A company that surveys warehouses and plant rooms needs a small four-rotor aircraft for developing its own indoor flying software. It is a research quadcopter that carries eight infrared rangefinders looking out all round and one height sensor looking down. Pilots fly it through doorways and close to racking, in halls where sun falls on the walls. Landings are often hard. A broken leg must be changed on site.

The software runs on an autopilot that the company already owns: 50 x 81.5 x 15.5 mm, 38 g, with its plugs on top. Its chargers suit three-cell 11.1 V packs.

The maker is an instrument workshop with two technicians. It has no money for moulds and no bench for aligning optics by hand.

| Need | Target or limit |
|---|---|
| Number a year | 20 |
| Class | 450 mm between opposite motor axes |
| Take-off mass with payload | at most 1.8 kg |
| Payload | 0.2 kg |
| Hover without payload | 0.16 h, at no more than 180 W |
| Width over the turning propellers | at most 650 mm |
| Height with aerials | at most 400 mm |
| Level sensing | eight directions, 45° apart, pale wall at 10 m |
| Height sensing | floor at 6 m |
| Hard landing | three times take-off weight on two legs |
| Leg change | 10 minutes, hand tools, no soldering |
| Air temperature | 5 to 35 °C |
| Parts and outside work | about €1,500 a craft |

The designer's answer:

## What the rotors must lift

I aim for 1.4 kg ready to fly, so 1.6 kg with payload. That is 15.7 N, or 3.9 N a rotor. To hold position near walls I want about twice the weight in thrust, so each rotor should reach 8 N.

Without payload each rotor lifts 3.43 N. With 240 mm propellers the disc is 0.045 m², and the ideal power is 3.43^1.5 / √(2 x 1.2 x 0.045) = 19 W, or 77 W for four. At an estimated 43% overall efficiency that becomes 180 W. The ring's sensors add 8 x 0.1 A x 6 V = 4.8 W and the other electronics about 4 W, which makes 189 W. A 3.3 Ah pack holds 36.6 Wh, and using 80% of it gives 0.155 h.

Two cheaper choices fall further short of the 0.16 h. Propellers of 200 mm need 1.2 times the rotor power, which leaves 0.130 h. A 2.2 Ah pack gives about 0.12 h, even after allowing for 100 g less mass.

Motors on a 450 mm diagonal stand 318 mm apart, so the blade tips clear each other by 78 mm. The craft is 559 mm wide.

The motors are bought 2312 outrunners of 960 rpm/V, which is 0.01 N m per ampere. Hover with payload takes about 0.06 N m against 0.09 rated. Full thrust at 8,500 rpm takes up to 0.13 N m, or 13 A, and each speed controller is rated for 20 A. The propellers screw directly onto the shafts, with no reducer. Their threads are handed so that drag tightens them.

## Arms from a kit, plates of our own

Arms of our own design would need a motor seat, a root post and a leg root, and 80 a year cannot pay for a mould. A kit's arm in glass-filled nylon brings all three, with brass inserts, for 62 g. This is the main choice that the cost aim decides.

At 8 N, the moment at the outer root screws is 8 x 170 = 1,360 N mm. The two plates lie 36.6 mm apart between their middles, so each takes 37 N in its own plane. A hard landing makes it 26.5 x 106 / 36.6 = 77 N. Two 2.5 mm screws then press on the 1.6 mm glass laminate with 10 MPa, and it bears over 200.

The lower plate also has copper on both faces, one for each battery pole. The alternative is a splice of wires for four controllers and two light leads, which is slower to make and harder to inspect.

The arm is the soft member. I estimate 1.3 mm of deflection at 8 N and a first mode near 38 Hz. The rotors pass through that at about 2,300 rpm on run-up.

## Giving eight beams a free view

Sensors between the plates would keep the craft low, but the arm posts stand on the diagonals and would block four beams. Sensors on the arm ends would need long leads past the motors. I put all eight in one ring above the body, round one hub board.

The beams lie 249 mm above the floor and the propeller caps end at 198 mm. A receiving lens sees 4.8°, so at the motor axes its view has dropped only about 12 mm, counting the lens opening.

The ring's radius follows from the carriers, which are 43.4 mm wide over their ears. With the boards at 56.5 mm from the centre, neighbouring ears clear each other by about 0.85 mm. A radius 1.1 mm smaller would make them touch.

The height sensor hangs under the front tab, 75 mm ahead of the centre. The battery ends 1.5 mm behind its housing, so it looks past the pack.

## Optics that need no aligning

Each receiving lens must sit over a 1 mm detector, and nobody will adjust 180 of them a year. The ring sensors' optic blocks have pegs of 1.9 mm in 2.0 mm board holes, and a 12.1 mm seat for the 12 mm lens. Each fit allows 0.05 mm a side, so together they can shift the lens by 0.1 mm, or 0.5° of aim. Errors of printing, drilling and soldering add to that, and must be worked out before release. The height sensor uses the same fits.

The blocks are resin prints, opaque to the emitters' light. Each sensor has its own firing line, so the hub can fire them in two groups, every second one together.

The rings and carriers are sintered in PA12. They have upright 1.8 mm pins, 1.2 mm walls and open arches, which this process makes without supports. I estimate that a sensor board runs 26 K above the air, so 61 °C on a 35 °C day. That is too near the softening of PETG for a snap fit under load.

## The autopilot under a bridge

Between the plates, the autopilot's top plugs would be out of reach. It lies on the top plate instead, and a pedestal stands round it and carries the sensor deck.

Four foam pads of 8 x 8 x 4 mm and 0.06 MPa give 0.06 x 242 / 4 = 3.6 N/mm. With 38 g that is about 50 Hz, well under the 93 Hz of the rotors in hover.

The pedestal and deck are plain PETG prints. At 20 a year the workshop can make them itself.

## Legs that can be cut off

A leg moulded with the arm would cost an arm at every bad landing. Here two flat PETG cheeks, 4 mm thick, lie either side of the arm's 5 mm stub foot. Four cable ties hold them, and a screw joins them near the floor.

At 1.8 kg the landing case is 3 x 17.7 / 2 = 26.5 N on a leg. The weakest section is at the tie slot just under the stub, 51 mm sideways from the middle of the sole. Two cheeks give about 180 mm³ there, so bending is 26.5 x 51 / 180 = 7.5 MPa. Even tripled at the slot's sharp corners, that is half of PETG's 45 MPa or so. The moment about the arm's heel is 26.5 x 50 = 1,330 N mm. The upper tie stands 21 mm above the lower pair, so it takes up to 1,330 / 21 = 63 N, and each tie is rated at 80 N.

## Current, leads and balance

Current runs from the pack through a 60 A power module to the lower plate, then to the four controllers. The peak is 57 A for seconds. The controllers are tied under the arms, in the propellers' air. Their supply and signal leads pass through the windows in the arm posts. The motor leads drop through the arm's lattice.

The ring takes battery voltage through a 2 A fuse, and its hub makes 6 V for the sensors. Eight short ribbons join hub and sensors.

The pack sits 9 mm aft of centre: 0.274 kg x 9 = 2.5 kg mm. That balances the 20 g radio and the height sensor of about 12 g, both some 76 mm ahead.

## Building and mending

The height sensor goes on the lower plate first. Each arm follows with its motor, leg and controller already fitted, then the radio, power module and buzzer, the top plate, autopilot, pedestal, deck and ring. The eight sensors drop onto pins and the upper ring clamps them. Propellers and battery come last.

A leg change means cutting four ties and undoing one screw. An arm change is slow: the ring, the pedestal and the autopilot have to come off to free the frame screws, and the controller's supply leads are soldered to the lower plate. That will do only if the legs break first. A landing test to breakage must show it; if the stub foot goes first, the legs need a weak point.

## Check against the brief

- **Twenty a year, no moulds:** met; no piece of ours needs a mould.
- **450 mm class:** met, 450 mm.
- **Take-off mass:** 1.6 kg by estimate; to be confirmed on the scales.
- **Payload 0.2 kg:** missed, since there is nothing to fix it to. It needs a mount that screws on, clear of the beams and near the centre, its place to be worked out. Thrust is twice the weight by estimate; to be tested. Hover falls to about 0.13 h with it.
- **Hover 0.16 h at 180 W:** missed by estimate, 0.155 h at 189 W. It needs at least 50 g less or propellers of about 255 mm, then a test.
- **Width:** met flying forwards or sideways, 559 mm. Flying cornerwise it is 690 mm, so doorways must be taken square on. That is 40 mm over, and the buyer has yet to say whether it counts; if so, the propellers must shrink to 200 mm, or less with guards round them. Hover then falls to 0.130 h or below, so the buyer would have to ease that target.
- **Height:** met, 334 mm at the aerial tip.
- **Eight directions and down:** met.
- **Wall at 10 m, floor at 6 m:** to be tested. The ranging circuit is untried, and its chips' pins and ratings must be confirmed before boards are ordered. I expect about 8 m from the height sensor. Sunlit walls are open too: the model has no filter before the detectors, and whether they need one must be worked out.
- **Hard landing:** by the sums above the cheeks have ample margin and the upper tie little, 63 N of its 80 N; the whole leg and stub foot are to be tested.
- **Leg change:** hand tools and no soldering, met; the 10 minutes are to be tested.
- **5 to 35 °C:** to be tested, with the sensor boards as the hot spot.
- **Autopilot and 11.1 V packs:** met.
- **€1,500:** not costed; to be priced before release. Kit arms, bought drives, workshop prints and the absence of moulds serve it.

Three risks remain. The propellers have no guards, the motors' supply has no fuse, and only the battery plug isolates the craft.

The propellers need guards that keep fingers off the blades from the side and from below, by the battery plug; the width limit leaves 45 mm a side. Hover already misses its 180 W, so their mass too must be saved elsewhere or made up by larger propellers. The pack's plus lead needs a fuse that carries the 57 A peak and opens on a short; one that opens in flight would drop the craft, so its time curve decides.

## Bare blades and an unfused pack

The model that follows still lacks the guards, this fuse and the payload mount, and the figures above leave out their mass and width. All three hold up its release.

design.py (build123d, millimetres) builds the pieces and their assembly, and ends with product, the parts list, where each made piece names the folder of its shop programs. Its other words: bodies: what moves as one, the first standing still; joins: how the copies of a body hold; joints: a tree, each at 0 in the pose drawn; order: each copy with the way it comes from, and how far; show: about six seconds of the product at work; in_place: wound, tied or threaded where it sits; yearly: how many are made in a year; spec: the ratings, loads, sizes and flows of such a product; drives: what moves each axis; tools: tool points with their payload; balances: it walks, flies, swims or balances; harnesses: wires and cables with their ends, holds and runs, cut to length. Part 1 of 3:

FILE: design.py
"""Research quadcopter, 450 mm class, with a ring of eight infrared rangefinders and a height sensor."""
import math

from build123d import *


UP = (Align.CENTER, Align.CENTER, Align.MIN)
DOWN = (Align.CENTER, Align.CENTER, Align.MAX)
PLAY = 0.3  # a side, between printed pieces
LEAD_IN = 0.3
CLEAR_M2, CLEAR_M25, CLEAR_M3 = 2.4, 2.7, 3.4
PILOT_22 = 1.75  # for 2.2 mm thread-forming screws

# Arms: x is the distance from the craft's centre, z = 0 the top face
ARM_ANGLES = (225, 45, 315, 135)  # rotors 1 to 4 of the X layout; the nose points to -y
MOTOR_R = 225
ARM_TOP = 156
ARM_DEPTH, ARM_EDGE = 10, 1.5
ROOT_R, ROOT_W, ROOT_T = 32, 24, 7  # tongue under the top plate
POST_IN, POST_OUT, POST_W, POST_H = 50, 63, 30, 35
HAUNCH_R = 22
POST_WINDOW_W, POST_WINDOW_H = 13, 23  # way for the controller's leads
ROOT_OVAL_R, ROOT_OVAL = 46, (10, 6)
OUTER_SCREW, INNER_SCREW = (55, 10.5), (37, 8)
INSERT_L, INSERT_WALL, INSERT_BITE = 5, 0.5, 0.04  # the knurl melts in 0.2 a side; it is drawn plain
WAIST = ((74, 15), (100, 13.3), (142, 12.3), (175, 13.5), (200, 16.8))  # x, half width
LATTICE_NODES = (68, 90, 112, 134, 157, 180, 204)
LATTICE_FROM, LATTICE_TO = 75, 202
RAIL, SPINE, RIB, RIB_DEPTH = 4, 3.2, 2, 9.6
PAD_D, PAD_DROP, PAD_T, PAD_RIM, PAD_RIM_H = 42, 1, 3, 2.4, 6.5
PAD_VENT_R, PAD_VENT_W, PAD_BORE = 16, 3.6, 8
HEEL_FROM, HEEL_TO, HEEL_DEPTH = 198, 213, 11  # the legs bear on the heel
FIN_T, FIN_OUT = 5, 242.5

# Legs: x as on the arm, y the height above the floor
CHEEK_T = 4
FOOT, SOLE_W, SOLE_CORNER, LEG_LEAN = (164, 5), 9.5, 2.5, 28
KNEE_IN, KNEE_OUT, BAR_LEAN, BAR = (208, 104), (223, 102), 27, 6
LEG_TOP = ARM_TOP - HEEL_DEPTH
UPPER_WINDOW, LOWER_WINDOW = (128, 132, 141, 141), (107, 107, 124.5, 121)  # heights of the corners, inner sill first
FIN_TIP = LOWER_WINDOW[0] - BAR
TIE_SLOT_X, TIE_SLOT = 215.3, (5, 3.5)
LEG_HOLE_PITCH, LEG_HOLES = 13, (3, 3.8, 4.6, 5.4, 6.2, 7)
SPACER_L, PEG_D, PEG_L = 19, 3, 2  # block between the cheeks
LEG_TIES_OUTER, LEG_TIE_INNER, LEG_TIE_SILL = (11, 35.5), 114, 216.3
SMALL_TIE, LARGE_TIE = (2.5, 1), (3.6, 1.2)  # strap width and thickness

# Plates
PLATE_T = 1.6
PLATE_CORNER_W = 31
TOP_PLATE_WAIST = 51
TOP_SLOT_AT, TOP_SLOT = 41, (28, 7)
TOP_FACE = ARM_TOP + PLATE_T
POWER_FACE = ARM_TOP - POST_H
POWER_Z = POWER_FACE - PLATE_T
TAB_END, TAB_W, TAB_ROOT = 90, 54, 62
WING_END, WING_L = 63, 46
TAB_SLOT_Y, TAB_SLOT = 72, (26, 3)
CROSS_SLOT_Y, CROSS_SLOT = 52, (28, 5)
WING_SLOT_X, WING_SLOT = 42.5, (40, 11)  # passes an XT60 plug
STRAP_SLOT = (25, 3)
ESC_PADS_R = 38
FEED_PADS, RING_PADS, SPARE_PADS = (0, -24), (-13, -32), (-30, 0)
FEED_WIRE, ESC_WIRE, THIN_WIRE = (7.2, 3), (6, 2.15), (4.2, 0.85)  # pitch and hole of a pair of wire pads

# Motors: 2312 outrunner, z = 0 the mounting face
MOTOR_Z = ARM_TOP - PAD_DROP
MOTOR_D, MOTOR_H = 28, 26.5
MOTOR_HOLES = ((8, 45), (9.5, 135), (8, 225), (9.5, 315))  # radius, angle: the standard 16 x 19 M3 cross
BASE_T, BASE_H = 3.5, 5.5
TUBE_D, TUBE_TOP = 11, 21.5
SHAFT_D, BEARING_D, BEARING_W = 4, 9, 4  # 684 bearings
BEARING_Z = (2.3, TUBE_TOP - BEARING_W)
SHIM_T, CLIP_T, CLIP_GROOVE = 0.3, 0.6, 3.2  # DIN 6799
STATOR_D, STATOR_H, STATOR_Z, TEETH, TOOTH_W = 23, 12, 8, 12, 1.6
AIR_GAP, MAGNET_T, POLES = 0.25, 1.35, 14
FLUX_BORE = STATOR_D + 2 * (AIR_GAP + MAGNET_T)
BELL_Z, CAP_Z, CAP_TOP = 6, 21.5, 25.5
STUD_D, STUD_L, SEAT_D = 6, 10, 13  # M6 propeller thread

# Propellers: 240 x 127, z = 0 the seat
PROP_ANGLES = (109, 100, 156, 150)
HUB_D, HUB_H, HUB_TOP_D, DOME_H = 15.5, 13.5, 11, 3
# radius, chord, pitch angle, thickness, leading edge ahead of the axis and above the seat
BLADE = ((4, 10, 18, 3.6, 4.7, 5.6), (12, 12, 22, 3, 5.6, 6.2), (25, 22, 24, 2.6, 8.5, 7.8), (39, 31, 21, 2.3, 11, 8.4),
         (52, 28, 18, 2, 10.5, 7.8), (72, 22, 14, 1.6, 9, 6.8), (94, 16.5, 12, 1.2, 7, 6), (112, 12.5, 10, 0.9, 5.5, 5.4),
         (120, 8, 9, 0.6, 1.5, 4.6))

# Speed controllers: z = 0 the face against the arm
ESC_R, ESC = 135, (66, 25, 10)
ESC_WALL, ESC_SEAM, ESC_BOARD_Z = 1, -6, -7.2
ESC_SINK = (36, 17)
ESC_FLUTE, ESC_FLUTES_Z = (60, 0.3, 0.8), (-2.2, -3.9)  # length, depth, width
ESC_LAMP, ESC_LAMP_AT = (6, ESC_WALL, 3.4), (-17, -6.8)
ESC_LEAD_Z, BULLET_PITCH = -3.8, 6.5
BULLET_D, BULLET_L, BULLET_SLEEVE = 3.5, 8, 4.8  # 3.5 mm bullet connector
ESC_TIES_R = (127, 135, 158, 135)

# Autopilot: z = 0 its underside
# four pads of very soft urethane foam (0.06 MPa) carry it at 50 Hz, well under the rotors' 93 Hz in hover
PILOT_FOAM, PILOT_FOAM_AT = (8, 8, 4), (17, 23)
PILOT, PILOT_WAIST, PILOT_WALL, PILOT_SEAM = (50, 81.5, 15.5), 44, 1.2, 3
PILOT_Z = TOP_FACE + PILOT_FOAM[2]
PILOT_BOARD_Z = 9.4
SOCKET_H, SOCKET_PITCH, SOCKET_PIN = 4.5, 1.25, 0.35  # DF13 standard
PILOT_SOCKETS = {"radio": (-13, -2, 6), "ring": (-13, -13, 6), "power": (13, 2, 6), "gps": (13, 20, 6),
                 "height": (-16, -25, 4), "can": (-13, 20, 4), "button": (13, -8, 3), "buzzer": (-13, 10, 2)}  # x, y, pins
RAIL_PITCH, RAIL_COLUMNS, RAIL_Z = 2.54, 16, 8  # servo rail in the rear face

# Pedestal and deck
PEDESTAL_OUT, PEDESTAL_IN, PEDESTAL_FRONT = 61.5, 50, 50.5
BRIDGE_T, BRIDGE_TOP, PEDESTAL_H = 4, 29.6, 48.4
ARCH_W, ARCH_H, ARCH_R = 55, 19.4, 4
POST_GAP = 50
SHOULDER_SIDE, POST_SIDE = 15, 6.5  # from the arm's centre line
SILL_T, SILL_H = 3.5, 5  # rails along the sides
PEDESTAL_FLOOR, HEAD_POCKET = 4, 5.4  # under and over the screw heads
LIMITER_D, LIMITER_FLANGE = 4, (6, 0.5)  # brass sleeves take the frame screws' clamp past the plastic
STANDOFF_AT, STANDOFF_H, STANDOFF_STUD, M3_FLATS = (32, 45), 10, 6, 5.5
M3_INSERT_L = 6
DECK_Z = TOP_FACE + PEDESTAL_H + STANDOFF_H
DECK_D, DECK_H, DECK_T, DECK_RIM, DECK_EAR = 96, 9, 4.2, 2.4, 10
DECK_BOSS_D = 11  # round the inserts for the ring

# Rangefinders of the ring: z is the beam, y up, the origin on the back of the board
SENSORS, SENSOR_R = 8, 56.5
SENSOR_BOARD, SENSOR_BOARD_Y = (31.2, 25.4, 1), -2.9
CARRIER_WALL, CARRIER_FRAME_H, CARRIER_LIP = 1.2, 2.6, 0.7
CARRIER_W = SENSOR_BOARD[0] + 2 * (PLAY + CARRIER_WALL)
CARRIER_H, BEZEL_D, BEZEL_T, APERTURE = 15.6, 15.6, 1.8, 10.6
BEZEL_RELIEF = 0.8  # chamfer that clears the lens
STRUT_W, STRUT_T, STRUT_FOOT, STRUT_BLEND = 12.6, 2.4, 5, 6
EAR_X, EAR, EAR_Z = 19.2, (5, 4.5, 4.5), -0.75
LUG, LUG_Z = (7, 2.2, 6), -2.8
CLIP_W, CLIP_Y = 4, -4.6
BARB, BARB_SLOPE, BARB_RAMP = 0.8, 0.2, 2  # the holding face slopes, to take up the scatter of sintering
PIN_D = 1.8  # locates a carrier between the rings
EMITTER_R, EMITTER_ANGLES, EMITTER_TUBE, EMITTER_BORE = 11.5, (0, 180, 270), 8.4, 6.6
BARREL_D, LENS_D, LENS_EDGE, LENS_BULGE = 14.4, 12, 1.8, 2.2  # plano-convex, f 12
BACK_FOCUS, CHIP_H = 10.1, 0.5  # at 850 nm; the 1 mm detector chip then sees 4.8 degrees
OPTIC_PLAY, OPTIC_HOLE = 0.05, 2  # a side, round lenses and pegs; the pegs' holes in the boards
BLOCK_PEGS, BLOCK_WEB = ((-6.7, 0), (6.7, 0)), (3, 9)
LENS_Z = SENSOR_BOARD[2] + CHIP_H + BACK_FOCUS
SENSOR_SOCKET = (0, 7.1)

# Rings: z = 0 the underside of the lower ring, x along a side of the hub
RING_Z = DECK_Z + DECK_H
RING_TURN = 180 / SENSORS
BEAM_H = 24
RING_IN, RING_OUT, ARCH_T = 50.5, 65, 3
SEAT_W, SEAT_OUT = 12, 58
SEAT_H = BEAM_H - CARRIER_W / 2 + CARRIER_WALL - LUG[1]
SADDLE_Z, RING_SEAM, UPPER_RING_T, UPPER_RING_W = 18.5, 24.5, 2.75, 3.2
EAR_BOTTOM, EAR_TOP = BEAM_H - EAR[1] / 2, BEAM_H + EAR[1] / 2
RING_TAB, RING_SCREW_R = (11, 12), 49.5
# slim pin tips and wide screw holes let the upper ring go on, though the two rings shrink unevenly in sintering
PIN_TIP_D, PIN_TIP_L, PIN_SHOULDER = 1.3, 1.5, 0.5  # the tip ends so far above the ear, the shoulder so far inside it
RING_SCREW_HOLE = 2.8
UPPER_RIB = 3  # under the hoop, between the screws
RING_NIP = 0.2  # the screws draw the upper ring this far down on the ears before it seats
SPOKE_T, RING_MOUNT_R = 2.5, 43
SPOKE = ((19, 19), (50, 15), (46, 25), (38, 24.5), (35, 27), (33.5, 33.5))
SPOKE_SLOT = ((27, 21), (46, 17.8), (44, 22.6))
HUB_BOARD, HUB_HOLES, HUB_BOSS_H = (50, 50, 1.6), 44, 5.5
HUB_SOCKET = (21, 10.5)  # out from the centre and along the edge
HUB_SERIAL, HUB_POWER = (0, -13), (12.5, -8)

# Height sensor: z is the beam, the origin on its back
HEIGHT_Y = -75
HEIGHT_W, HEIGHT_H, HEIGHT_CORNER = 29, 22, 5.5
BACK_H, BACK_WALL = 6.5, 1.2
HEIGHT_EAR_X, HEIGHT_EAR_D, HEIGHT_EAR_T = 18.5, 6.5, 2.4
HEIGHT_BOARD = (26, 26, 1)
LOBE_AT, LOBE_BORE, SCALLOP_R, SCALLOP = 8.7, 7.6, 7, 2.2
BAND_H, BAND_SCALLOP_R, BAND_SCALLOP = 4, 10, 3.4  # the scallops widen toward a plain band at the seam
PLUG_WINDOW_W, PLUG_NOTCH_W = 17, 4
LATCH_W, LATCH_L, LATCH_ROOT = 5, 7, 1.2
LATCH_SLOPE, LATCH_NIP = 0.4, 0.1  # the collar stands this far up the barbs' slope, so that they draw the halves shut
FRONT_PEGS, FRONT_PEG_L, FRONT_POCKET = ((-10, 4.6), (10, 4.6)), 4, (24, 2.4)  # off centre, so that it fits one way only
HEIGHT_LENS_Z = BACK_H + CHIP_H + BACK_FOCUS
EMITTER_LENS, EMITTER_FOCUS = (6, 1.5, 1), 8.5  # plano-convex, f 10
EMITTER_LENS_Z = BACK_H + CHIP_H + EMITTER_FOCUS
HEIGHT_SOCKET = (0, -10)

# Battery and small units
BATTERY, BATTERY_Y = (42, 136, 24), 9
CELLS, WRAP_T, CELL_TAB = 3, 0.6, (10, 6, 0.4)  # pouch cells in series
BALANCE_AT, BALANCE_PLUG, BALANCE_PITCH = (-3, 70, 81), (12.3, 4.1, 7.5), 2.5  # JST XH standard
BATTERY_PAD, BATTERY_PADS_Y = (36, 20, 10), (-38, 38)
PAD_SQUEEZE = 2.5  # by the strap, so that the pack cannot slide
BATTERY_Z = POWER_Z - BATTERY_PAD[2] + PAD_SQUEEZE - BATTERY[2]
STRAP_W, STRAP_T = 20, 1.2
FOAM_CORNER = 2
TAPE = (22, 13, 2)
UNIT_Z = POWER_FACE + TAPE[2]
RADIO, RADIO_AT = (51, 26, 8), (1, -77)
SMA_D, SMA_L = 6.35, 11  # SMA socket
WHIP_D, WHIP_ELBOW, WHIP_L, WHIP_LEAN = 9, 27, 39, 7
MODULE, MODULE_AT, MODULE_TURN = (25, 19, 10), (57, -12), 115
RADIO_PORT, MODULE_PORT = (-RADIO[0] / 2, 4, 4.6), (0, MODULE[1] / 2, 4.6)  # mouths of their DF13 sockets
BUZZER_D, BUZZER_H, BUZZER_AT = 24, 6, (0, 27)
RECEIVER, RECEIVER_Z = (26, 17, 6), 178
XT60, XT60_SOCKET_L, XT60_PLUG_L, XT60_PITCH = (15.6, 8.2), 16, 8, 7.2  # XT60 standard
FEED_XT60, BATTERY_XT60, BATTERY_XT60_LEAN = (22, -77, 140), (48, 13, 94), 32
BOOT_D, BOOT_L = 6.2, 8
CUP_L = 6  # the solder ends inside the boot
FEED_TIE_R, FEED_TIE_RAIL, FEED_TIE_BOOTS = 92, (9.5, 14), (12, 22.4)  # along the arm; inside and outside of what it binds
BUTTON_AT, BUTTON_D, BUTTON_L = (75, 5, 52), 9, 17
SPARE_PLUG_AT, SPARE_PLUG = (-40, 0, 79), (6, 3.6, 13)
MAST_R = 74
MAST_TIPS = {2: (67, 31, 280), 4: (-7, 98, 302)}  # by arm; they pass between the beams
AERIAL_TIPS = {2: (82, 33, 308), 4: (-26, 96, 334)}
COAX_D, SLEEVE_L, LOW_SLEEVE, SLEEVE_GRIP = 1.2, 14, 74, 0.06

# Supply, and the nets on the sockets' pins
VOLTS, MOTOR_AMPS, HOVER_AMPS, RING_AMPS = 11.1, 9, 19, 0.8
SENSOR_VOLTS = 6  # from the hub's step-down converter
SENSOR_LINK = {5: "+6V", 6: "GND", 7: "COMMAND", 8: "DATA", 9: "FIRE", 10: "GND"}
HEIGHT_LINK = {4: "+5V", 5: "SCL", 6: "SDA", 7: "GND"}
RING_LINK = {2: "RING_RX", 3: "RING_TX", 6: "GND"}  # as on the autopilot's telemetry sockets


def polar(r, angle):
    return r * math.cos(math.radians(angle)), r * math.sin(math.radians(angle))


def turned(x, y, angle):
    c, s = polar(1, angle)
    return x * c - y * s, x * s + y * c


def pair(x, y):
    return [(x, y), (x, -y)]


def corners(x, y):
    return pair(x, y) + pair(-x, y)


def up_the_leg(s):
    dx, dy = polar(s, 90 - LEG_LEAN)
    return FOOT[0] + dx, FOOT[1] + dy


def outer_edge(height, inset=0):
    """The point at that height on the leg's sloping outer bar."""
    lean = math.radians(BAR_LEAN)
    return KNEE_OUT[0] + (height - KNEE_OUT[1]) * math.tan(lean) - inset / math.cos(lean), height


def leg_window(heights):
    inner = KNEE_IN[0] + BAR
    with BuildSketch() as window:
        Polygon((inner, heights[0]), outer_edge(heights[1], BAR), outer_edge(heights[2], BAR), (inner, heights[3]), align=None)
        fillet(window.vertices(), 1)
    return window.sketch


def lattice_bay():
    """The room between an arm's rails and its spine."""
    with BuildSketch() as bay:
        with BuildLine():
            side = Spline([(x, half - RAIL) for x, half in WAIST] + [(LATTICE_NODES[-1], WAIST[-1][1] - RAIL + 0.6)])
            Polyline(side @ 1, (LATTICE_NODES[-1], SPINE / 2), (WAIST[0][0], SPINE / 2), side @ 0)
        make_face()
        with Locations(((LATTICE_FROM + LATTICE_TO) / 2, 0)):
            Rectangle(LATTICE_TO - LATTICE_FROM, PAD_D, mode=Mode.INTERSECT)
        mirror(about=Plane.XZ)
    return bay.sketch


# ---- Frame


def make_arm():
    """The frame kit's arm, bought with its inserts: a moulding in glass-filled nylon, drawn without draft"""
    tip, pad_under = MOTOR_R + PAD_D / 2 + 1, -PAD_DROP - PAD_T
    with BuildPart() as arm:
        with BuildSketch() as plan:
            with BuildLine():
                dx, dy = polar(PAD_D / 2, 100)
                side = Spline(*WAIST, (MOTOR_R + dx, dy), tangents=((1, 0), polar(1, 10)))
                nose = ThreePointArc(side @ 1, (MOTOR_R, PAD_D / 2), (MOTOR_R + PAD_D / 2, 0))
                Polyline(nose @ 1, (ROOT_R, 0), (ROOT_R, ROOT_W / 2), (POST_IN - 2, ROOT_W / 2), (POST_IN, POST_W / 2), side @ 0)
            make_face()
            mirror(about=Plane.XZ)
            fillet([v for v in plan.vertices().group_by(Axis.X)[0] if abs(v.Y) > 1], 4)
        extrude(amount=POST_H, dir=(0, 0, -1))
        with BuildSketch(Plane.XZ) as profile:
            Polygon((ROOT_R, 0), (ROOT_R, -ROOT_T), (POST_IN, -ROOT_T), (POST_IN, -POST_H), (POST_OUT, -POST_H), (POST_OUT, -ARM_DEPTH),
                    (HEEL_FROM - 12, -ARM_DEPTH), (HEEL_FROM, -HEEL_DEPTH), (HEEL_TO, -HEEL_DEPTH), (HEEL_TO + 5, -PAD_DROP - PAD_RIM_H),
                    (tip, -PAD_DROP - PAD_RIM_H), (tip, -PAD_DROP), (HEEL_FROM + 5, -PAD_DROP), (HEEL_FROM, 0), align=None)
            fillet(profile.vertices().sort_by_distance((POST_OUT, -ARM_DEPTH, 0))[0], HAUNCH_R)
            fillet(profile.vertices().sort_by_distance((POST_IN, -ROOT_T, 0))[0], 5)
            fillet(profile.vertices().filter_by_position(Axis.X, ESC_R, MOTOR_R), 6)
        extrude(amount=PAD_D, both=True, mode=Mode.INTERSECT)
        flanks = [face for face in arm.faces() if abs(face.normal_at().Z) < 0.01 and face.bounding_box().max.X > POST_OUT + 1]
        rims = [edge for face in flanks for edge in face.edges()]
        fillet([edge for edge in rims if rims.count(edge) == 1 and edge.center().X > POST_IN + 1 and edge.center().Z > 1 - POST_H], ARM_EDGE)
        # lattice: a zigzag of ribs each side of the spine
        with BuildSketch(mode=Mode.PRIVATE) as windows:
            add(lattice_bay())
            for a, b in zip(LATTICE_NODES, LATTICE_NODES[1:]):
                middle = (a + b) / 2
                half = side.intersect(Plane.YZ.offset(middle))[0].Y - RAIL / 2
                for node in (a, b):
                    for _, y in pair(middle, half):
                        SlotCenterPoint(((node + middle) / 2, y / 2), (middle, y), RIB, mode=Mode.SUBTRACT)
        extrude(windows.faces().filter_by(lambda f: f.area > 5), amount=POST_H, dir=(0, 0, -1), mode=Mode.SUBTRACT)
        extrude(Pos(Z=-RIB_DEPTH) * lattice_bay(), amount=POST_H, dir=(0, 0, -1), mode=Mode.SUBTRACT)
        # motor pad, hollow from below, and the stub foot under it
        with Locations((MOTOR_R, 0, pad_under)):
            Cylinder(PAD_D / 2 - PAD_RIM, HEEL_DEPTH, align=DOWN, mode=Mode.SUBTRACT)
        with Locations(((LATTICE_NODES[-1] + HEEL_TO) / 2, 0, pad_under)):
            Box(HEEL_TO - LATTICE_NODES[-1], FIN_T + 2 * CHEEK_T, HEEL_DEPTH + pad_under, align=DOWN)
        with BuildSketch(Plane.XZ.shift_origin((0, 0, -ARM_TOP))):
            roof, shoulder = ARM_TOP + pad_under, KNEE_OUT[1] + (FIN_OUT - KNEE_OUT[0]) / math.tan(math.radians(BAR_LEAN))
            Polygon((KNEE_IN[0], roof), (KNEE_IN[0], FIN_TIP), outer_edge(FIN_TIP), (FIN_OUT, shoulder), (FIN_OUT + 2, roof), align=None)
            add([leg_window(UPPER_WINDOW), leg_window(LOWER_WINDOW)], mode=Mode.SUBTRACT)
            lintel = outer_edge(UPPER_WINDOW[2] - 2, BAR)
            Polygon((KNEE_IN[0] + BAR, roof), (KNEE_IN[0] + BAR, lintel[1]), lintel, outer_edge(LEG_TOP - 2, BAR),
                    (outer_edge(LEG_TOP - 2, BAR)[0], roof), align=None, mode=Mode.SUBTRACT)
        extrude(amount=FIN_T / 2, both=True)
        with BuildSketch(Plane((MOTOR_R, 0, pad_under))):
            Circle(PAD_BORE / 2)
            with Locations([polar(*hole) for hole in MOTOR_HOLES]):
                Circle(CLEAR_M3 / 2)
            for start in (35, 105, 215, 285):
                SlotArc(Edge.make_circle(PAD_VENT_R, start_angle=start, end_angle=start + 40), PAD_VENT_W)
        extrude(amount=PAD_T, mode=Mode.SUBTRACT)
        # root: cable ways and seats for the inserts
        with BuildSketch(Plane.YZ.offset(ROOT_R)):
            with Locations((0, -POST_H)):
                SlotOverall(2 * POST_WINDOW_H, POST_WINDOW_W, rotation=90)
        extrude(amount=POST_OUT + HAUNCH_R - ROOT_R, mode=Mode.SUBTRACT)
        with BuildSketch():
            with Locations((ROOT_OVAL_R, 0)):
                Ellipse(*ROOT_OVAL)
        extrude(amount=-POST_H, mode=Mode.SUBTRACT)
        with Locations(pair(*OUTER_SCREW) + pair(*INNER_SCREW)):
            Cylinder(2.5 / 2 + INSERT_WALL - INSERT_BITE, INSERT_L + 1, align=DOWN, mode=Mode.SUBTRACT)
        with Locations([(x, y, -POST_H) for x, y in pair(*OUTER_SCREW)]):
            Cylinder(2.5 / 2 + INSERT_WALL - INSERT_BITE, INSERT_L + 1, align=UP, mode=Mode.SUBTRACT)
    return arm.part


def cheek_outline():
    with BuildSketch() as outline:
        sole = FOOT[0] - FOOT[1] * math.tan(math.radians(LEG_LEAN))
        Polygon((sole + SOLE_W / 2, 0), KNEE_OUT, outer_edge(LEG_TOP), (KNEE_IN[0], LEG_TOP), KNEE_IN, (sole - SOLE_W / 2, 0), align=None)
        fillet(outline.vertices().group_by(Axis.Y)[0], SOLE_CORNER)
        fillet(outline.vertices().group_by(Axis.Y)[-1], 1)
        fillet(outline.vertices().sort_by_distance((*KNEE_IN, 0))[0], 12)
        add([leg_window(UPPER_WINDOW), leg_window(LOWER_WINDOW)], mode=Mode.SUBTRACT)
        with Locations((TIE_SLOT_X, FIN_TIP - TIE_SLOT[1] / 2)):
            Rectangle(*TIE_SLOT, mode=Mode.SUBTRACT)
        for k, d in enumerate((CLEAR_M3, *LEG_HOLES), 1):
            with Locations(up_the_leg(k * LEG_HOLE_PITCH)):
                Circle(d / 2, mode=Mode.SUBTRACT)
    return outline.sketch


def make_spacer_cheek():
    """The half of a leg that carries the foot block; z = 0 is its inner face."""
    with BuildPart() as cheek:
        extrude(cheek_outline(), amount=CHEEK_T, dir=(0, 0, -1))
        with BuildSketch():
            add(cheek_outline())
            with Locations(FOOT):
                Rectangle(2 * SOLE_W, 2 * SPACER_L, rotation=-LEG_LEAN, mode=Mode.INTERSECT)
        extrude(amount=FIN_T, dir=(0, 0, 1))
        with Locations((*up_the_leg(2), FIN_T)):
            Cylinder(PEG_D / 2, PEG_L, align=UP)
        chamfer(cheek.edges().group_by(Axis.Z)[-1], LEAD_IN)
    return cheek.part


def make_plain_cheek():
    with BuildPart() as cheek:
        extrude(cheek_outline(), amount=CHEEK_T, dir=(0, 0, 1))
        with Locations(up_the_leg(2)):
            Cylinder(PEG_D / 2 + PLAY, PEG_L + 2 * PLAY, align=UP, mode=Mode.SUBTRACT)
    return cheek.part


def frame_holes(screw):
    return [turned(x, y, angle) for angle in ARM_ANGLES for x, y in pair(*screw)]


def make_top_plate():
    with BuildPart() as plate:
        with BuildSketch() as outline:
            with BuildLine():
                for angle in ARM_ANGLES:
                    left, right = (turned(x, y, angle) for x, y in pair(POST_OUT, PLATE_CORNER_W / 2))
                    Line(right, left)
                    ThreePointArc(left, polar(TOP_PLATE_WAIST, angle + 45), turned(POST_OUT, -PLATE_CORNER_W / 2, angle + 90))
            make_face()
            fillet(outline.vertices(), 3)
            with PolarLocations(TOP_SLOT_AT, 4):
                SlotOverall(*TOP_SLOT, rotation=90, mode=Mode.SUBTRACT)
            with PolarLocations(ROOT_OVAL_R + 2, 4, 45):
                SlotOverall(18, 10, mode=Mode.SUBTRACT)
            with Locations(frame_holes(OUTER_SCREW) + frame_holes(INNER_SCREW)):
                Circle(CLEAR_M25 / 2, mode=Mode.SUBTRACT)
        extrude(amount=PLATE_T, dir=(0, 0, 1))
    return plate.part


def wire_pads():
    """The power plate's pairs of wire pads: middle, direction of the row, pitch and hole."""
    return {**{f"J{n}": (polar(ESC_PADS_R, angle), angle + 90, *ESC_WIRE) for n, angle in enumerate(ARM_ANGLES, 1)},
            "J5": (FEED_PADS, 0, *FEED_WIRE), "J6": (RING_PADS, 0, *THIN_WIRE), "J7": (SPARE_PADS, 270, *THIN_WIRE)}


def make_power_plate():
    """The frame's bottom plate; its two copper faces carry the battery's poles."""
    quarter = [(WING_END, WING_L / 2), turned(POST_OUT, -PLATE_CORNER_W / 2, 45), turned(POST_OUT, PLATE_CORNER_W / 2, 45),
               (TAB_W / 2, TAB_ROOT - 5), (TAB_W / 2, TAB_END)]
    half = quarter + [(-x, y) for x, y in reversed(quarter)]
    with BuildPart() as plate:
        with BuildSketch() as outline:
            Polygon(*half, *[(-x, -y) for x, y in half], align=None)
            fillet(outline.vertices(), 4)
            with Locations(corners(HEIGHT_EAR_X, TAB_SLOT_Y)):
                SlotOverall(*TAB_SLOT, rotation=90, mode=Mode.SUBTRACT)
            with Locations(pair(0, CROSS_SLOT_Y)):
                SlotOverall(*CROSS_SLOT, mode=Mode.SUBTRACT)
            with PolarLocations(WING_SLOT_X, 2):
                SlotOverall(*WING_SLOT, rotation=90, mode=Mode.SUBTRACT)
            with PolarLocations((BATTERY[0] + STRAP_SLOT[1]) / 2, 2):
                SlotOverall(*STRAP_SLOT, rotation=90, mode=Mode.SUBTRACT)
            with Locations(frame_holes(OUTER_SCREW)):
                Circle(CLEAR_M25 / 2, mode=Mode.SUBTRACT)
            for middle, turn, pitch, hole in wire_pads().values():
                with Locations(middle), PolarLocations(pitch / 2, 2, turn):
                    Circle(hole / 2, mode=Mode.SUBTRACT)
        extrude(amount=PLATE_T)
    return plate.part


def pedestal_posts(side):
    """The four corner posts in plan, each reaching that far past its arm's centre line."""
    diagonal = math.sqrt(2)
    with BuildSketch() as posts:
        Polygon(turned(PEDESTAL_IN, -side, 45), turned(PEDESTAL_OUT, -side, 45), (PEDESTAL_OUT * diagonal - PEDESTAL_FRONT, PEDESTAL_FRONT),
                (POST_GAP / 2, PEDESTAL_FRONT), (POST_GAP / 2, PEDESTAL_IN * diagonal - POST_GAP / 2), align=None)
        fillet(posts.vertices().group_by(Axis.Y)[-1].sort_by(Axis.X)[-1], 8)
        fillet(posts.vertices().sort_by(Axis.Y)[:2], 1)
        mirror(about=Plane.XZ)
        mirror(about=Plane.YZ)
    return posts.sketch


def make_pedestal():
    clamped, covered = (turned(OUTER_SCREW[0], side * OUTER_SCREW[1], 45) for side in (-1, 1))
    with BuildPart() as pedestal:
        extrude(pedestal_posts(SHOULDER_SIDE), amount=BRIDGE_TOP, dir=(0, 0, 1))
        extrude(pedestal_posts(POST_SIDE), amount=PEDESTAL_H, dir=(0, 0, 1))
        # a bridge over each end of the autopilot
        with BuildSketch(Plane.XZ.offset(PEDESTAL_FRONT - BRIDGE_T), Plane.XZ.offset(-PEDESTAL_FRONT)):
            Rectangle(POST_GAP + 2, BRIDGE_TOP + ARCH_R, align=(Align.CENTER, Align.MIN))
            with Locations((0, BRIDGE_TOP)):
                RectangleRounded(POST_GAP, PEDESTAL_H, ARCH_R, align=(Align.CENTER, Align.MIN), mode=Mode.SUBTRACT)
        extrude(amount=BRIDGE_T)
        with BuildSketch(Plane.XZ):
            RectangleRounded(ARCH_W, 2 * ARCH_H, ARCH_R)
        extrude(amount=PEDESTAL_OUT, both=True, mode=Mode.SUBTRACT)
        with PolarLocations(PEDESTAL_FRONT - SILL_T / 2, 2):
            Box(SILL_T, 2 * clamped[1], SILL_H, align=UP)
        # four frame screws hold it; the heads of four others locate it
        with Locations([(x, y, BRIDGE_TOP) for x, y in corners(*clamped)]):
            CounterBoreHole(LIMITER_D / 2 - INSERT_BITE, LIMITER_FLANGE[0] / 2 + PLAY, BRIDGE_TOP - PEDESTAL_FLOOR, BRIDGE_TOP)
        with Locations(corners(*covered)):
            Cylinder(HEAD_POCKET / 2, 2, align=UP, mode=Mode.SUBTRACT)
        with Locations([(x, y, PEDESTAL_H) for x, y in corners(*STANDOFF_AT)]):
            Cylinder(3 / 2 + INSERT_WALL - INSERT_BITE, M3_INSERT_L + 1.4, align=DOWN, mode=Mode.SUBTRACT)
    return pedestal.part


def make_deck():
    with BuildPart() as deck:
        with BuildSketch() as floor:
            Circle(DECK_D / 2)
            for x, y in pair(*STANDOFF_AT):
                SlotCenterPoint((0, 0), (x, y), DECK_EAR)
            with Locations(corners(*STANDOFF_AT)):
                Circle(CLEAR_M3 / 2, mode=Mode.SUBTRACT)
        extrude(amount=DECK_T)
        with BuildSketch():
            Circle(DECK_D / 2)
            Circle(DECK_D / 2 - DECK_RIM, mode=Mode.SUBTRACT)  # hollow top
            with PolarLocations(RING_MOUNT_R, 4, -RING_TURN):
                Circle(DECK_BOSS_D / 2)
            Circle(DECK_D / 2, mode=Mode.INTERSECT)
        extrude(amount=DECK_H)
        with Locations((0, 0, DECK_H)), PolarLocations(RING_MOUNT_R, 4, -RING_TURN):
            CounterBoreHole(CLEAR_M3 / 2, 3 / 2 + INSERT_WALL - INSERT_BITE, M3_INSERT_L + 1.4)
    return deck.part


# ---- Sensor ring


def saddles(inside):
    """The eight wedges between the carriers, outside an octagon."""
    with BuildSketch() as wedges:
        Circle(RING_OUT)
        RegularPolygon(inside, SENSORS, major_radius=False, mode=Mode.SUBTRACT)
        with PolarLocations(SENSOR_R, SENSORS, RING_TURN):
            Rectangle(20, CARRIER_W + 2 * PLAY, mode=Mode.SUBTRACT)
    return wedges.sketch


def ear_pins():
    return [turned(x, y, RING_TURN * (2 * k + 1)) for k in range(SENSORS) for x, y in pair(SENSOR_R + EAR_Z, EAR_X)]


def locating_pin(d, length):
    with BuildPart() as pin:
        Cylinder(d / 2, length, align=UP)
        chamfer(pin.edges().group_by(Axis.Z)[-1], LEAD_IN)
    return pin.part


def make_lower_ring():
    reach = CARRIER_W / 2 + PLAY
    with BuildPart() as ring:
        # two arch legs rise from each seat, behind the sensor's board
        with BuildSketch(*[Plane.YZ.rotated((0, 0, RING_TURN * (2 * k + 1))).offset(RING_IN) for k in range(SENSORS)]):
            apex = (RING_IN + ARCH_T) * math.tan(math.radians(RING_TURN))
            Polygon((SEAT_W / 2 - 1, 0), (SEAT_W / 2, 0), (apex, SADDLE_Z), (apex, EAR_BOTTOM - 1), (reach - 1, EAR_BOTTOM - 1),
                    (SEAT_W / 2 - 1, SEAT_H), align=None)
            mirror(about=Plane.YZ)
        extrude(amount=ARCH_T)
        with BuildSketch():
            with PolarLocations((RING_IN + SEAT_OUT) / 2, SENSORS, RING_TURN):
                Rectangle(SEAT_OUT - RING_IN, SEAT_W)
        extrude(amount=SEAT_H)
        extrude(Pos(Z=SADDLE_Z) * saddles(RING_IN), amount=EAR_BOTTOM - SADDLE_Z)
        extrude(Pos(Z=SADDLE_Z) * saddles(SENSOR_R + EAR_Z + EAR[2] / 2 + PLAY), amount=RING_SEAM - SADDLE_Z)
        with BuildSketch(Plane.XY.offset(SADDLE_Z)):
            with PolarLocations(RING_SCREW_R + 1.5, 4):
                RectangleRounded(*RING_TAB, 1)
            RegularPolygon(RING_IN + ARCH_T - 2 * PLAY, SENSORS, major_radius=False, mode=Mode.INTERSECT)
            with PolarLocations(RING_SCREW_R, 4):
                Circle(PILOT_22 / 2, mode=Mode.SUBTRACT)
        extrude(amount=EAR_TOP - RING_NIP - SADDLE_Z)
        # a slotted spoke from each seat to the nearest corner of the hub
        with BuildSketch(mode=Mode.PRIVATE) as spokes:
            Polygon(*SPOKE, align=None)
            Polygon(*SPOKE_SLOT, align=None, mode=Mode.SUBTRACT)
            fillet(spokes.face().inner_wires()[0].vertices(), 0.6)
            mirror(about=Plane.XZ.rotated((0, 0, 45)))
        with BuildSketch():
            with PolarLocations(0, 4):
                add(spokes.sketch)
            with PolarLocations(RING_MOUNT_R, 4, 45):
                Circle(CLEAR_M3 / 2, mode=Mode.SUBTRACT)
        extrude(amount=SPOKE_T)
        with GridLocations(HUB_HOLES, HUB_HOLES, 2, 2):
            Cylinder(2.6, HUB_BOSS_H, align=UP)
        with Locations((0, 0, HUB_BOSS_H)):
            with PolarLocations(HUB_HOLES / math.sqrt(2), 2, 45):
                Hole(PILOT_22 / 2)
            with PolarLocations(HUB_HOLES / math.sqrt(2), 2, 135):
                add(locating_pin(CLEAR_M2 - 2 * PLAY, 2))
        with Locations([(x, y, EAR_BOTTOM) for x, y in ear_pins()]):
            add(locating_pin(PIN_D, EAR[1] - PIN_SHOULDER))
            add(locating_pin(PIN_TIP_D, EAR[1] + PIN_TIP_L))
        with Locations((0, 0, SEAT_H)):
            with PolarLocations(SENSOR_R + LUG_Z, SENSORS, RING_TURN):
                add(locating_pin(PIN_D, LUG[1]))
    return ring.part


def make_upper_ring():
    """Clamps the carriers' ears; z = 0 is the face that bears on them."""
    with BuildPart() as ring:
        with BuildSketch():
            Circle(RING_IN)
            Circle(RING_IN - UPPER_RING_W, mode=Mode.SUBTRACT)
            add(saddles(RING_IN))
            with PolarLocations(RING_IN + 2, SENSORS):
                Rectangle(8, 7)
            with PolarLocations(RING_SCREW_R, 4):
                Circle(4.5)
                Circle(RING_SCREW_HOLE / 2, mode=Mode.SUBTRACT)
            with Locations(ear_pins()):
                Circle(PIN_D / 2 + PLAY, mode=Mode.SUBTRACT)
        extrude(amount=UPPER_RING_T)
        with BuildSketch():
            Circle(RING_IN - 2 * PLAY)
            Circle(RING_IN - UPPER_RING_W, mode=Mode.SUBTRACT)
            with PolarLocations(RING_SCREW_R, 4):
                Rectangle(RING_TAB[0], RING_TAB[1] + 4 * PLAY, mode=Mode.SUBTRACT)
        extrude(amount=-UPPER_RIB)
        extrude(saddles(SENSOR_R + EAR_Z + EAR[2] / 2 + PLAY), amount=RING_SEAM + PLAY - EAR_TOP)
    return ring.part


def emitters():
    return [polar(EMITTER_R, angle) for angle in EMITTER_ANGLES]


def make_carrier():
    wide, high, thick = SENSOR_BOARD
    side, rebate = CARRIER_W / 2, wide / 2 + PLAY
    with BuildPart() as carrier:
        with BuildSketch(Plane((0, SENSOR_BOARD_Y, 0))):
            RectangleRounded(CARRIER_W, high + CARRIER_W - wide, 2)
            RectangleRounded(wide - 2 * CARRIER_LIP, high - 2 * CARRIER_LIP, 1, mode=Mode.SUBTRACT)
        extrude(amount=CARRIER_FRAME_H)
        # three sloping struts carry the bezel
        with BuildSketch(*[Plane.XZ.rotated((0, 0, angle)) for angle in EMITTER_ANGLES]) as strut:
            Polygon((0, CARRIER_H), (0, CARRIER_H - BEZEL_T), (BEZEL_D / 2 - 1, CARRIER_H - BEZEL_T), (side - STRUT_T, STRUT_FOOT),
                    (side - STRUT_T, thick), (side, thick), (side, STRUT_FOOT), (BEZEL_D / 2, CARRIER_H), align=None)
            fillet(strut.vertices().group_by(Axis.Y)[1], STRUT_BLEND)
        extrude(amount=STRUT_W / 2, both=True)
        with Locations((0, 0, CARRIER_H)):
            Cylinder(BEZEL_D / 2 - 0.1, BEZEL_T, align=DOWN)
            CounterSinkHole(APERTURE / 2, APERTURE / 2 + LEAD_IN)
        with Locations((0, 0, CARRIER_H - BEZEL_T)):
            Cone(APERTURE / 2 + BEZEL_RELIEF, APERTURE / 2, BEZEL_RELIEF, align=UP, mode=Mode.SUBTRACT)
        with Locations(emitters()):
            Hole(EMITTER_TUBE / 2 + PLAY)
        Cylinder(BARREL_D / 2 + PLAY, CARRIER_H - BEZEL_T, align=UP, mode=Mode.SUBTRACT)
        # ears and foot lug, each on a pin of the lower ring
        with Locations((EAR_X, 0, EAR_Z), (-EAR_X, 0, EAR_Z)):
            Box(*EAR)
            Cylinder(PIN_D / 2 + PLAY, EAR[1], rotation=(90, 0, 0), mode=Mode.SUBTRACT)
            Cylinder(0.8, EAR[2], mode=Mode.SUBTRACT)
        with Locations((side - CARRIER_WALL / 2, 0, 0), (CARRIER_WALL / 2 - side, 0, 0)):
            Box(CARRIER_WALL, EAR[1], EAR[2] / 2 - EAR_Z, align=DOWN)
        with Locations((0, -rebate - LUG[1] / 2, LUG_Z)):
            Box(LUG[0], LUG[1], LUG[2])
            Cylinder(PIN_D / 2 + PLAY, LUG[1], rotation=(90, 0, 0), mode=Mode.SUBTRACT)
        with Locations((0, -rebate - LUG[1] / 2, 0)):
            Box(STRUT_W, LUG[1], 2 * thick)
        with BuildSketch(Plane((0, SENSOR_BOARD_Y, 0))):
            RectangleRounded(wide + 2 * PLAY, high + 2 * PLAY, 1)
        extrude(amount=thick, mode=Mode.SUBTRACT)
        # a barb on each side bar snaps behind the board
        with BuildSketch(Plane.XZ.offset(-CLIP_Y)):
            barb, land = wide / 2 - BARB, BARB_SLOPE + 0.5
            Polygon((side, 0), (wide / 2, 0), (barb, -BARB_SLOPE), (barb, -land), (rebate, -land - BARB_RAMP), (side, -land - BARB_RAMP), align=None)
            mirror(about=Plane.YZ)
        extrude(amount=CLIP_W / 2, both=True)
    return carrier.part


def lens_seat(depth, length):
    """What is bored out, down from z = 0, for a receiving lens that lies so deep: lead-in, centring seat and light way."""
    seat, stop = LENS_D / 2 + OPTIC_PLAY, LENS_D / 2 - 1
    with BuildPart() as bore:
        with BuildSketch(Plane.XZ):
            Polygon((0, 0), (0, -length), (stop, -length), (stop, -depth), (seat, -depth), (seat, LENS_EDGE - LEAD_IN - depth),
                    (seat + LEAD_IN, LENS_EDGE - depth), (seat + LEAD_IN, 0), align=None)
        revolve(axis=Axis.Z)
    return bore.part


def make_optic_block():
    """Lens barrel and three emitter tubes in one, pegged to the board; it keeps the emitters' light from the detector."""
    base, top = SENSOR_BOARD[2], CARRIER_H - BEZEL_T - PLAY
    with BuildPart() as block:
        with BuildSketch(Plane.XY.offset(base)):
            for x, y in emitters():
                SlotCenterPoint((x / 2, y / 2), (x, y), BLOCK_WEB[0])
        extrude(amount=BLOCK_WEB[1])
        with Locations((0, 0, base)):
            Cone(BARREL_D / 2 - 1, BARREL_D / 2, LENS_Z - 2 - base, align=UP)
            with Locations(emitters()):
                Cylinder(EMITTER_TUBE / 2, CARRIER_H - base, align=UP)
            with Locations(*BLOCK_PEGS):
                add(locating_pin(OPTIC_HOLE - 2 * OPTIC_PLAY, base + LEAD_IN), rotation=(180, 0, 0))
        with Locations((0, 0, top)):
            Cylinder(BARREL_D / 2, top - LENS_Z + 2, align=DOWN)
            add(lens_seat(top - LENS_Z, top - base), mode=Mode.SUBTRACT)
        with Locations(emitters()):
            Hole(EMITTER_BORE / 2)
    return block.part


def plano_convex(d, edge, bulge):
    with BuildPart() as lens:
        with BuildSketch(Plane.XZ):
            with BuildLine():
                face = TangentArc((0, edge + bulge), (d / 2, edge), tangent=(1, 0))
                Polyline(face @ 1, (d / 2, 0), (0, 0), face @ 0)
            make_face()
        revolve(axis=Axis.Z)
    return lens.part


def make_lens():
    return plano_convex(LENS_D, LENS_EDGE, LENS_BULGE)


def make_emitter_lens():
    return plano_convex(*EMITTER_LENS)


def make_sensor_board():
    with BuildPart() as board:
        with BuildSketch(Plane((0, SENSOR_BOARD_Y, 0))):
            RectangleRounded(*SENSOR_BOARD[:2], 1)
        extrude(amount=SENSOR_BOARD[2])
        with Locations(*BLOCK_PEGS):
            Hole(OPTIC_HOLE / 2)
    return board.part


def hub_socket(angle):
    """Where on the hub the sensor that looks that way plugs in, and which way that edge faces."""
    edge = 90 * round((angle - RING_TURN) / 90)
    return turned(HUB_SOCKET[0], math.copysign(HUB_SOCKET[1], angle - RING_TURN - edge), edge), edge


def make_hub_board():
    with BuildPart() as board:
        with BuildSketch():
            RectangleRounded(*HUB_BOARD[:2], 2)
            with GridLocations(HUB_HOLES, HUB_HOLES, 2, 2):
                Circle(CLEAR_M2 / 2, mode=Mode.SUBTRACT)
        extrude(amount=HUB_BOARD[2])
    return board.part


# ---- Height sensor


def make_height_back():
    side, ledge = HEIGHT_W / 2, BACK_H - HEIGHT_BOARD[2]
    with BuildPart() as back:
        with BuildSketch():
            RectangleRounded(HEIGHT_W, HEIGHT_W, HEIGHT_CORNER)
        extrude(amount=BACK_H)
        with BuildSketch():
            SlotCenterToCenter(2 * HEIGHT_EAR_X, HEIGHT_EAR_D)
            with PolarLocations(HEIGHT_EAR_X, 2):
                Circle(CLEAR_M25 / 2 + 0.1, mode=Mode.SUBTRACT)
        extrude(amount=HEIGHT_EAR_T)
        for floor, wall in ((ledge, BACK_WALL), (BACK_WALL, 2 * BACK_WALL)):
            with BuildSketch(Plane.XY.offset(floor)):
                RectangleRounded(HEIGHT_W - 2 * wall, HEIGHT_W - 2 * wall, HEIGHT_CORNER - wall)
            extrude(amount=BACK_H, mode=Mode.SUBTRACT)
        with Locations((0, -side, BACK_WALL)):
            Box(PLUG_WINDOW_W, 6, ledge - BACK_WALL, align=UP, mode=Mode.SUBTRACT)  # window for the nine-pin plug
            Box(PLUG_NOTCH_W, 6, BACK_H, align=UP, mode=Mode.SUBTRACT)
        # sockets for the front's pegs
        with Locations([(x, y, ledge) for x, y in FRONT_PEGS]):
            Cylinder(OPTIC_HOLE / 2 + BACK_WALL + PLAY, ledge, align=DOWN)
            CounterSinkHole(OPTIC_HOLE / 2 + OPTIC_PLAY, OPTIC_HOLE / 2 + LEAD_IN, ledge, 90)
        with BuildSketch(Plane.XZ):
            inner, catch = side - BACK_WALL, BACK_H + LATCH_L - LATCH_NIP
            barb, land = inner - PLAY - BARB, catch + LATCH_SLOPE + 0.5
            tip = land + BARB_RAMP
            Polygon((inner, HEIGHT_EAR_T), (side, HEIGHT_EAR_T), (side + LATCH_ROOT, ledge), (side + LATCH_ROOT, BACK_H + 1), (side, tip),
                    (inner, tip), (barb, land), (barb, catch + LATCH_SLOPE), (inner - PLAY, catch), (inner, catch), align=None)
            mirror(about=Plane.YZ)
        extrude(amount=LATCH_W / 2, both=True)
    return back.part


def lobed_outline(radius, depth):
    with BuildSketch() as lobes:
        RectangleRounded(HEIGHT_W, HEIGHT_W, HEIGHT_CORNER)
        with PolarLocations(HEIGHT_W / 2 + radius - depth, 4):
            Circle(radius, mode=Mode.SUBTRACT)
        fillet(lobes.vertices().sort_by_distance((0, 0, 0))[:8], 3)
    return lobes.sketch


def make_height_front():
    side = HEIGHT_W / 2
    with BuildPart() as front:
        loft([Pos(Z=BACK_H + BAND_H) * lobed_outline(BAND_SCALLOP_R, BAND_SCALLOP), Pos(Z=HEIGHT_H) * lobed_outline(SCALLOP_R, SCALLOP)], ruled=True)
        fillet(front.edges().group_by(Axis.Z)[-1], 1)
        with BuildSketch(Plane.XY.offset(BACK_H)):
            RectangleRounded(HEIGHT_W, HEIGHT_W, HEIGHT_CORNER)
        extrude(amount=BAND_H)
        with Locations((0, 0, BACK_H)):
            Box(HEIGHT_W - 2 * (BACK_WALL + PLAY), 2 * SCALLOP_R, LATCH_L, align=UP)  # the latches catch on this collar
            with PolarLocations(side, 2):
                Box(2 * (BACK_WALL + PLAY), LATCH_W + 2 * PLAY, LATCH_L, align=UP, mode=Mode.SUBTRACT)
        # room for the board's parts, with a light baffle round the detector and a boss under each peg
        with BuildSketch(Plane.XY.offset(BACK_H)):
            RectangleRounded(FRONT_POCKET[0], FRONT_POCKET[0], 2)
            Circle(LENS_D / 2 + PLAY, mode=Mode.SUBTRACT)
            for x, y in FRONT_PEGS:
                SlotCenterPoint((math.copysign(side, x), y), (x, y), OPTIC_HOLE + BACK_WALL, mode=Mode.SUBTRACT)
        extrude(amount=FRONT_POCKET[1], mode=Mode.SUBTRACT)
        with Locations([(x, y, BACK_H) for x, y in FRONT_PEGS]):
            add(locating_pin(OPTIC_HOLE - 2 * OPTIC_PLAY, FRONT_PEG_L), rotation=(180, 0, 0))
        with Locations((0, 0, HEIGHT_H)):
            add(lens_seat(HEIGHT_H - HEIGHT_LENS_Z, HEIGHT_H - BACK_H), mode=Mode.SUBTRACT)
            with Locations(corners(LOBE_AT, LOBE_AT)):
                Cone(EMITTER_LENS[0] / 2 + OPTIC_PLAY, LOBE_BORE / 2, HEIGHT_H - EMITTER_LENS_Z, align=DOWN, mode=Mode.SUBTRACT)
                Hole(EMITTER_LENS[0] / 2 - 0.6)
    return front.part


def make_height_board():
    with BuildPart() as board:
        with BuildSketch():
            RectangleRounded(*HEIGHT_BOARD[:2], HEIGHT_CORNER - BACK_WALL - PLAY)
            with PolarLocations(HEIGHT_BOARD[0] / 2, 2):
                SlotCenterToCenter(LATCH_W, 2 * (BARB + PLAY), rotation=90, mode=Mode.SUBTRACT)  # passes the latches' barbs
            with Locations(*FRONT_PEGS):
                Circle(OPTIC_HOLE / 2, mode=Mode.SUBTRACT)
        extrude(amount=HEIGHT_BOARD[2])
    return board.part


# ---- Foam


def pad(length, width, thick):
    with BuildPart() as block:
        with BuildSketch():
            RectangleRounded(length, width, FOAM_CORNER)
        extrude(amount=thick)
    return block.part


def make_battery_pad():
    return pad(*BATTERY_PAD)


def make_damping_pad():
    return pad(*PILOT_FOAM)


def make_mounting_pad():
    return pad(*TAPE)


# ---- Motor and propeller (bought)


def tube(outside, bore, length):
    with BuildPart() as ring:
        Cylinder(outside / 2, length, align=UP)
        Hole(bore / 2)
    return ring.part


def make_motor_base():
    with BuildPart() as base:
        Cylinder(MOTOR_D / 2, BASE_H, align=UP)
        chamfer(base.edges().group_by(Axis.Z)[0], 0.6)
        with Locations((0, 0, BASE_T - 0.7)):
            Torus(MOTOR_D / 2, 0.35, mode=Mode.SUBTRACT)
        with Locations((0, 0, BASE_T)):
            Cylinder(MOTOR_D / 2 - 1, BASE_H, align=UP, mode=Mode.SUBTRACT)
        Cylinder(TUBE_D / 2, TUBE_TOP, align=UP)
        with BuildSketch():
            with PolarLocations(9.6, 4):
                RectangleRounded(5, 7, 2)  # cooling windows
            with Locations([polar(*hole) for hole in MOTOR_HOLES]):
                Circle(1.5)
        extrude(amount=BASE_T, mode=Mode.SUBTRACT)
        Cylinder(BEARING_D / 2, BEARING_Z[0] + BEARING_W, align=UP, mode=Mode.SUBTRACT)
        with Locations((0, 0, TUBE_TOP)):
            CounterBoreHole(BEARING_D / 2 - 0.6, BEARING_D / 2, BEARING_W)
    return base.part

def make_stator_core():
    with BuildPart() as core:
        with BuildSketch(Plane.XY.offset(STATOR_Z)):
            Circle(STATOR_D / 2)
            Circle(STATOR_D / 2 - 0.8, mode=Mode.SUBTRACT)
            with PolarLocations(STATOR_D / 2, TEETH, 180 / TEETH):
                Rectangle(3, 1.4, mode=Mode.SUBTRACT)
            with PolarLocations((STATOR_D + TUBE_D) / 4, TEETH):
                Rectangle((STATOR_D - TUBE_D) / 2 - 1, TOOTH_W)
            Circle(TUBE_D / 2 + 1.2)
            Circle(TUBE_D / 2, mode=Mode.SUBTRACT)
        extrude(amount=STATOR_H)
    return core.part


def make_stator_winding():
    inner, build = TUBE_D / 2 + 1.4, 1
    with BuildPart() as winding:
        with BuildSketch(*[Plane.YZ.rotated((0, 0, 360 / TEETH * k)).offset(inner) for k in range(TEETH)]):
            with Locations((0, STATOR_Z + STATOR_H / 2)):
                RectangleRounded(TOOTH_W + 2 * build, STATOR_H + 3 * build, 1.5)
                Rectangle(TOOTH_W, STATOR_H, mode=Mode.SUBTRACT)
        extrude(amount=3.5)
        with Locations((0, 0, STATOR_Z - 2 * build)):
            add(tube(2 * inner + 3, 2 * inner + 1, build))  # links from coil to coil
    return winding.part


def make_bearing_outer():
    # balls, cage and shields are drawn as part of this ring
    return tube(BEARING_D, 5.8, BEARING_W)


def make_bearing_inner():
    return tube(5.6, SHAFT_D, BEARING_W)


def make_flux_ring():
    return tube(MOTOR_D, FLUX_BORE, CAP_Z - BELL_Z)


def make_magnet():
    with BuildPart() as magnet:
        add(tube(FLUX_BORE, FLUX_BORE - 2 * MAGNET_T, STATOR_H))
        with Locations((FLUX_BORE / 2, 0)):
            Box(6, 4.2, STATOR_H, align=UP, mode=Mode.INTERSECT)
    return magnet.part


def make_bell_cap():
    rim = MOTOR_D / 2
    with BuildPart() as cap:
        with BuildSketch(Plane.XZ) as section:
            Polygon((SHAFT_D / 2, TUBE_TOP), (2.7, TUBE_TOP), (2.7, TUBE_TOP + 0.6), (5, CAP_TOP - 1.6), (rim - 2.4, CAP_TOP - 1.6),
                    (rim - 1.8, CAP_Z - 1.2), (FLUX_BORE / 2, CAP_Z - 1.2), (FLUX_BORE / 2, CAP_Z), (rim, CAP_Z), (rim, CAP_TOP),
                    (SHAFT_D / 2, CAP_TOP), align=None)
            fillet(section.vertices().sort_by_distance((rim, CAP_TOP, 0))[0], 3)
        revolve(axis=Axis.Z)
        with BuildSketch(Plane.XY.offset(CAP_Z)):
            with PolarLocations(9, 6):
                RectangleRounded(3.6, 6, 1.5)  # cooling windows
        extrude(amount=MOTOR_H - CAP_Z, mode=Mode.SUBTRACT)
    return cap.part


def make_motor_shaft():
    with BuildPart() as shaft:
        with Locations((0, 0, MOTOR_H)):
            Cylinder(SHAFT_D / 2, MOTOR_H - 0.4, align=DOWN)
            Cylinder(SEAT_D / 2, MOTOR_H - CAP_TOP, align=DOWN)  # the propeller tightens on this seat
            Cylinder(STUD_D / 2, STUD_L, align=UP)
        chamfer(shaft.edges().group_by(Axis.Z)[-1], 0.6)
        chamfer(shaft.edges().group_by(Axis.Z)[0], LEAD_IN)
        with Locations((0, 0, BEARING_Z[0] - SHIM_T - CLIP_T)):
            add(tube(STUD_D, CLIP_GROOVE, CLIP_T + 0.05), mode=Mode.SUBTRACT)
    return shaft.part


def make_shaft_shim():
    return tube(5.6, SHAFT_D, SHIM_T)


def make_shaft_clip():
    with BuildPart() as clip:
        add(tube(7, CLIP_GROOVE, CLIP_T))
        with BuildSketch():
            Polygon((0, 1.1), (0, -1.1), (4, -2), (4, 2), align=None)
        extrude(amount=CLIP_T, mode=Mode.SUBTRACT)
    return clip.part


def make_propeller_ccw():
    with BuildPart() as blade:
        for r, chord, pitch, thick, ahead, above in BLADE:
            with BuildSketch(Plane((r, ahead, above), x_dir=(0, *polar(1, pitch)), z_dir=(1, 0, 0))):
                with BuildLine():
                    camber = 0.03 * chord
                    foil = Spline((-chord, 0.2), (-0.65 * chord, camber + 0.38 * thick), (-0.25 * chord, camber + thick / 2), (0, 0),
                                  (-0.25 * chord, camber - thick / 2), (-0.65 * chord, camber - 0.38 * thick), (-chord, -0.2))
                    Line(foil @ 1, foil @ 0)
                make_face()
        loft()
    with BuildPart() as propeller:
        with BuildSketch(Plane.XZ):
            with BuildLine():
                shoulder = TangentArc((HUB_D / 2, HUB_H - 5), (HUB_TOP_D / 2, HUB_H), tangent=(0, 1))
                Polyline(shoulder @ 1, (0, HUB_H), (0, 0), (HUB_D / 2, 0), shoulder @ 0)
            make_face()
        revolve(axis=Axis.Z)
        with PolarLocations(0, 2):
            add(blade.part)
        Cylinder(STUD_D / 2, STUD_L + 2, align=UP, mode=Mode.SUBTRACT)
    return propeller.part


def make_propeller_cw():
    with BuildPart() as propeller:
        mirror(make_propeller_ccw(), about=Plane.XZ)
    return propeller.part


def make_hub_dome():
    with BuildPart() as dome:
        with BuildSketch(Plane.XZ):
            with BuildLine():
                crown = TangentArc((0, DOME_H), (HUB_TOP_D / 2, 0), tangent=(1, 0))
                Polyline(crown @ 1, (0, 0), crown @ 0)
            make_face()
        revolve(axis=Axis.Z)
    return dome.part


# ---- Speed controller, autopilot and other units (bought)


def esc_lamps():
    return [(x, y, ESC_LAMP_AT[1]) for x, y in pair(ESC_LAMP_AT[0], (ESC[1] - ESC_WALL) / 2)]


def esc_shell(keep):
    length, width, high = ESC
    with BuildPart() as shell:
        Box(*ESC, align=DOWN)
        chamfer(shell.edges().filter_by(Axis.X), 1)
        with Locations((0, 0, -ESC_WALL)):
            Box(length - 2 * ESC_WALL, width - 2 * ESC_WALL, high - 2 * ESC_WALL, align=DOWN, mode=Mode.SUBTRACT)
        with Locations((0, 0, -high)):
            Box(*ESC_SINK, ESC_WALL, align=UP, mode=Mode.SUBTRACT)
        with Locations(Plane.YZ.offset(length / 2)), Locations((0, ESC_LEAD_Z)), GridLocations(BULLET_PITCH, 0, 3, 1):
            Cylinder(2, 2 * ESC_WALL, mode=Mode.SUBTRACT)
        with Locations([(x, y, z) for x, y in pair(0, (width - ESC_FLUTE[1]) / 2) for z in ESC_FLUTES_Z]):
            Box(*ESC_FLUTE, mode=Mode.SUBTRACT)
        with Locations(esc_lamps()):
            Box(*ESC_LAMP, mode=Mode.SUBTRACT)
        split(bisect_by=Plane.XY.offset(ESC_SEAM - 0.6), keep=keep)
    return shell.part


def make_controller_case():
    return esc_shell(Keep.TOP)


def make_controller_lid():
    return esc_shell(Keep.BOTTOM)


def make_controller_window():
    """The status lamp shines through one in each side."""
    with BuildPart() as window:
        Box(*ESC_LAMP)
    return window.part


def make_controller_heat_plate():
    with BuildPart() as plate:
        with Locations((0, 0, -ESC[2])):
            Box(*ESC_SINK, ESC_WALL, align=UP)
    return plate.part


def make_controller_board():
    # six transistors against the heat plate; processor, gate driver, capacitors and bullet sockets above
    length, width, high = ESC
    with BuildPart() as board:
        with Locations((0, 0, ESC_BOARD_Z)):
            Box(length - 2 * ESC_WALL, width - 2 * ESC_WALL, ESC_SEAM - ESC_BOARD_Z, align=UP)
            with GridLocations(11, 8, 3, 2):
                Box(6, 5, high - ESC_WALL + ESC_BOARD_Z, align=DOWN)
        with Locations((-6, 0, ESC_SEAM)):
            Box(7, 7, 1.4, align=UP)
        with Locations((8, 0, ESC_SEAM)):
            Box(5, 5, 1, align=UP)
        with Locations((-22, 0, ESC_SEAM)), GridLocations(0, 6, 1, 3):
            Box(7.3, 4.3, 3, align=UP)
        with Locations(Plane.YZ.offset(length / 2 - ESC_WALL)), Locations((0, ESC_LEAD_Z)), GridLocations(BULLET_PITCH, 0, 3, 1):
            Cylinder(BULLET_SLEEVE / 2, BULLET_L + 1, align=DOWN)
            Cylinder(BULLET_D / 2, BULLET_L, align=DOWN, mode=Mode.SUBTRACT)
    return board.part


def make_phase_plug():
    """A bullet on a motor's lead; z = 0 is the shoulder of its sleeve."""
    with BuildPart() as plug:
        Cylinder(BULLET_D / 2, BULLET_L, align=DOWN)
        fillet(plug.edges().group_by(Axis.Z)[0], 1)
        Cone(BULLET_SLEEVE / 2, BULLET_D / 2, BULLET_L, align=UP)
    return plug.part
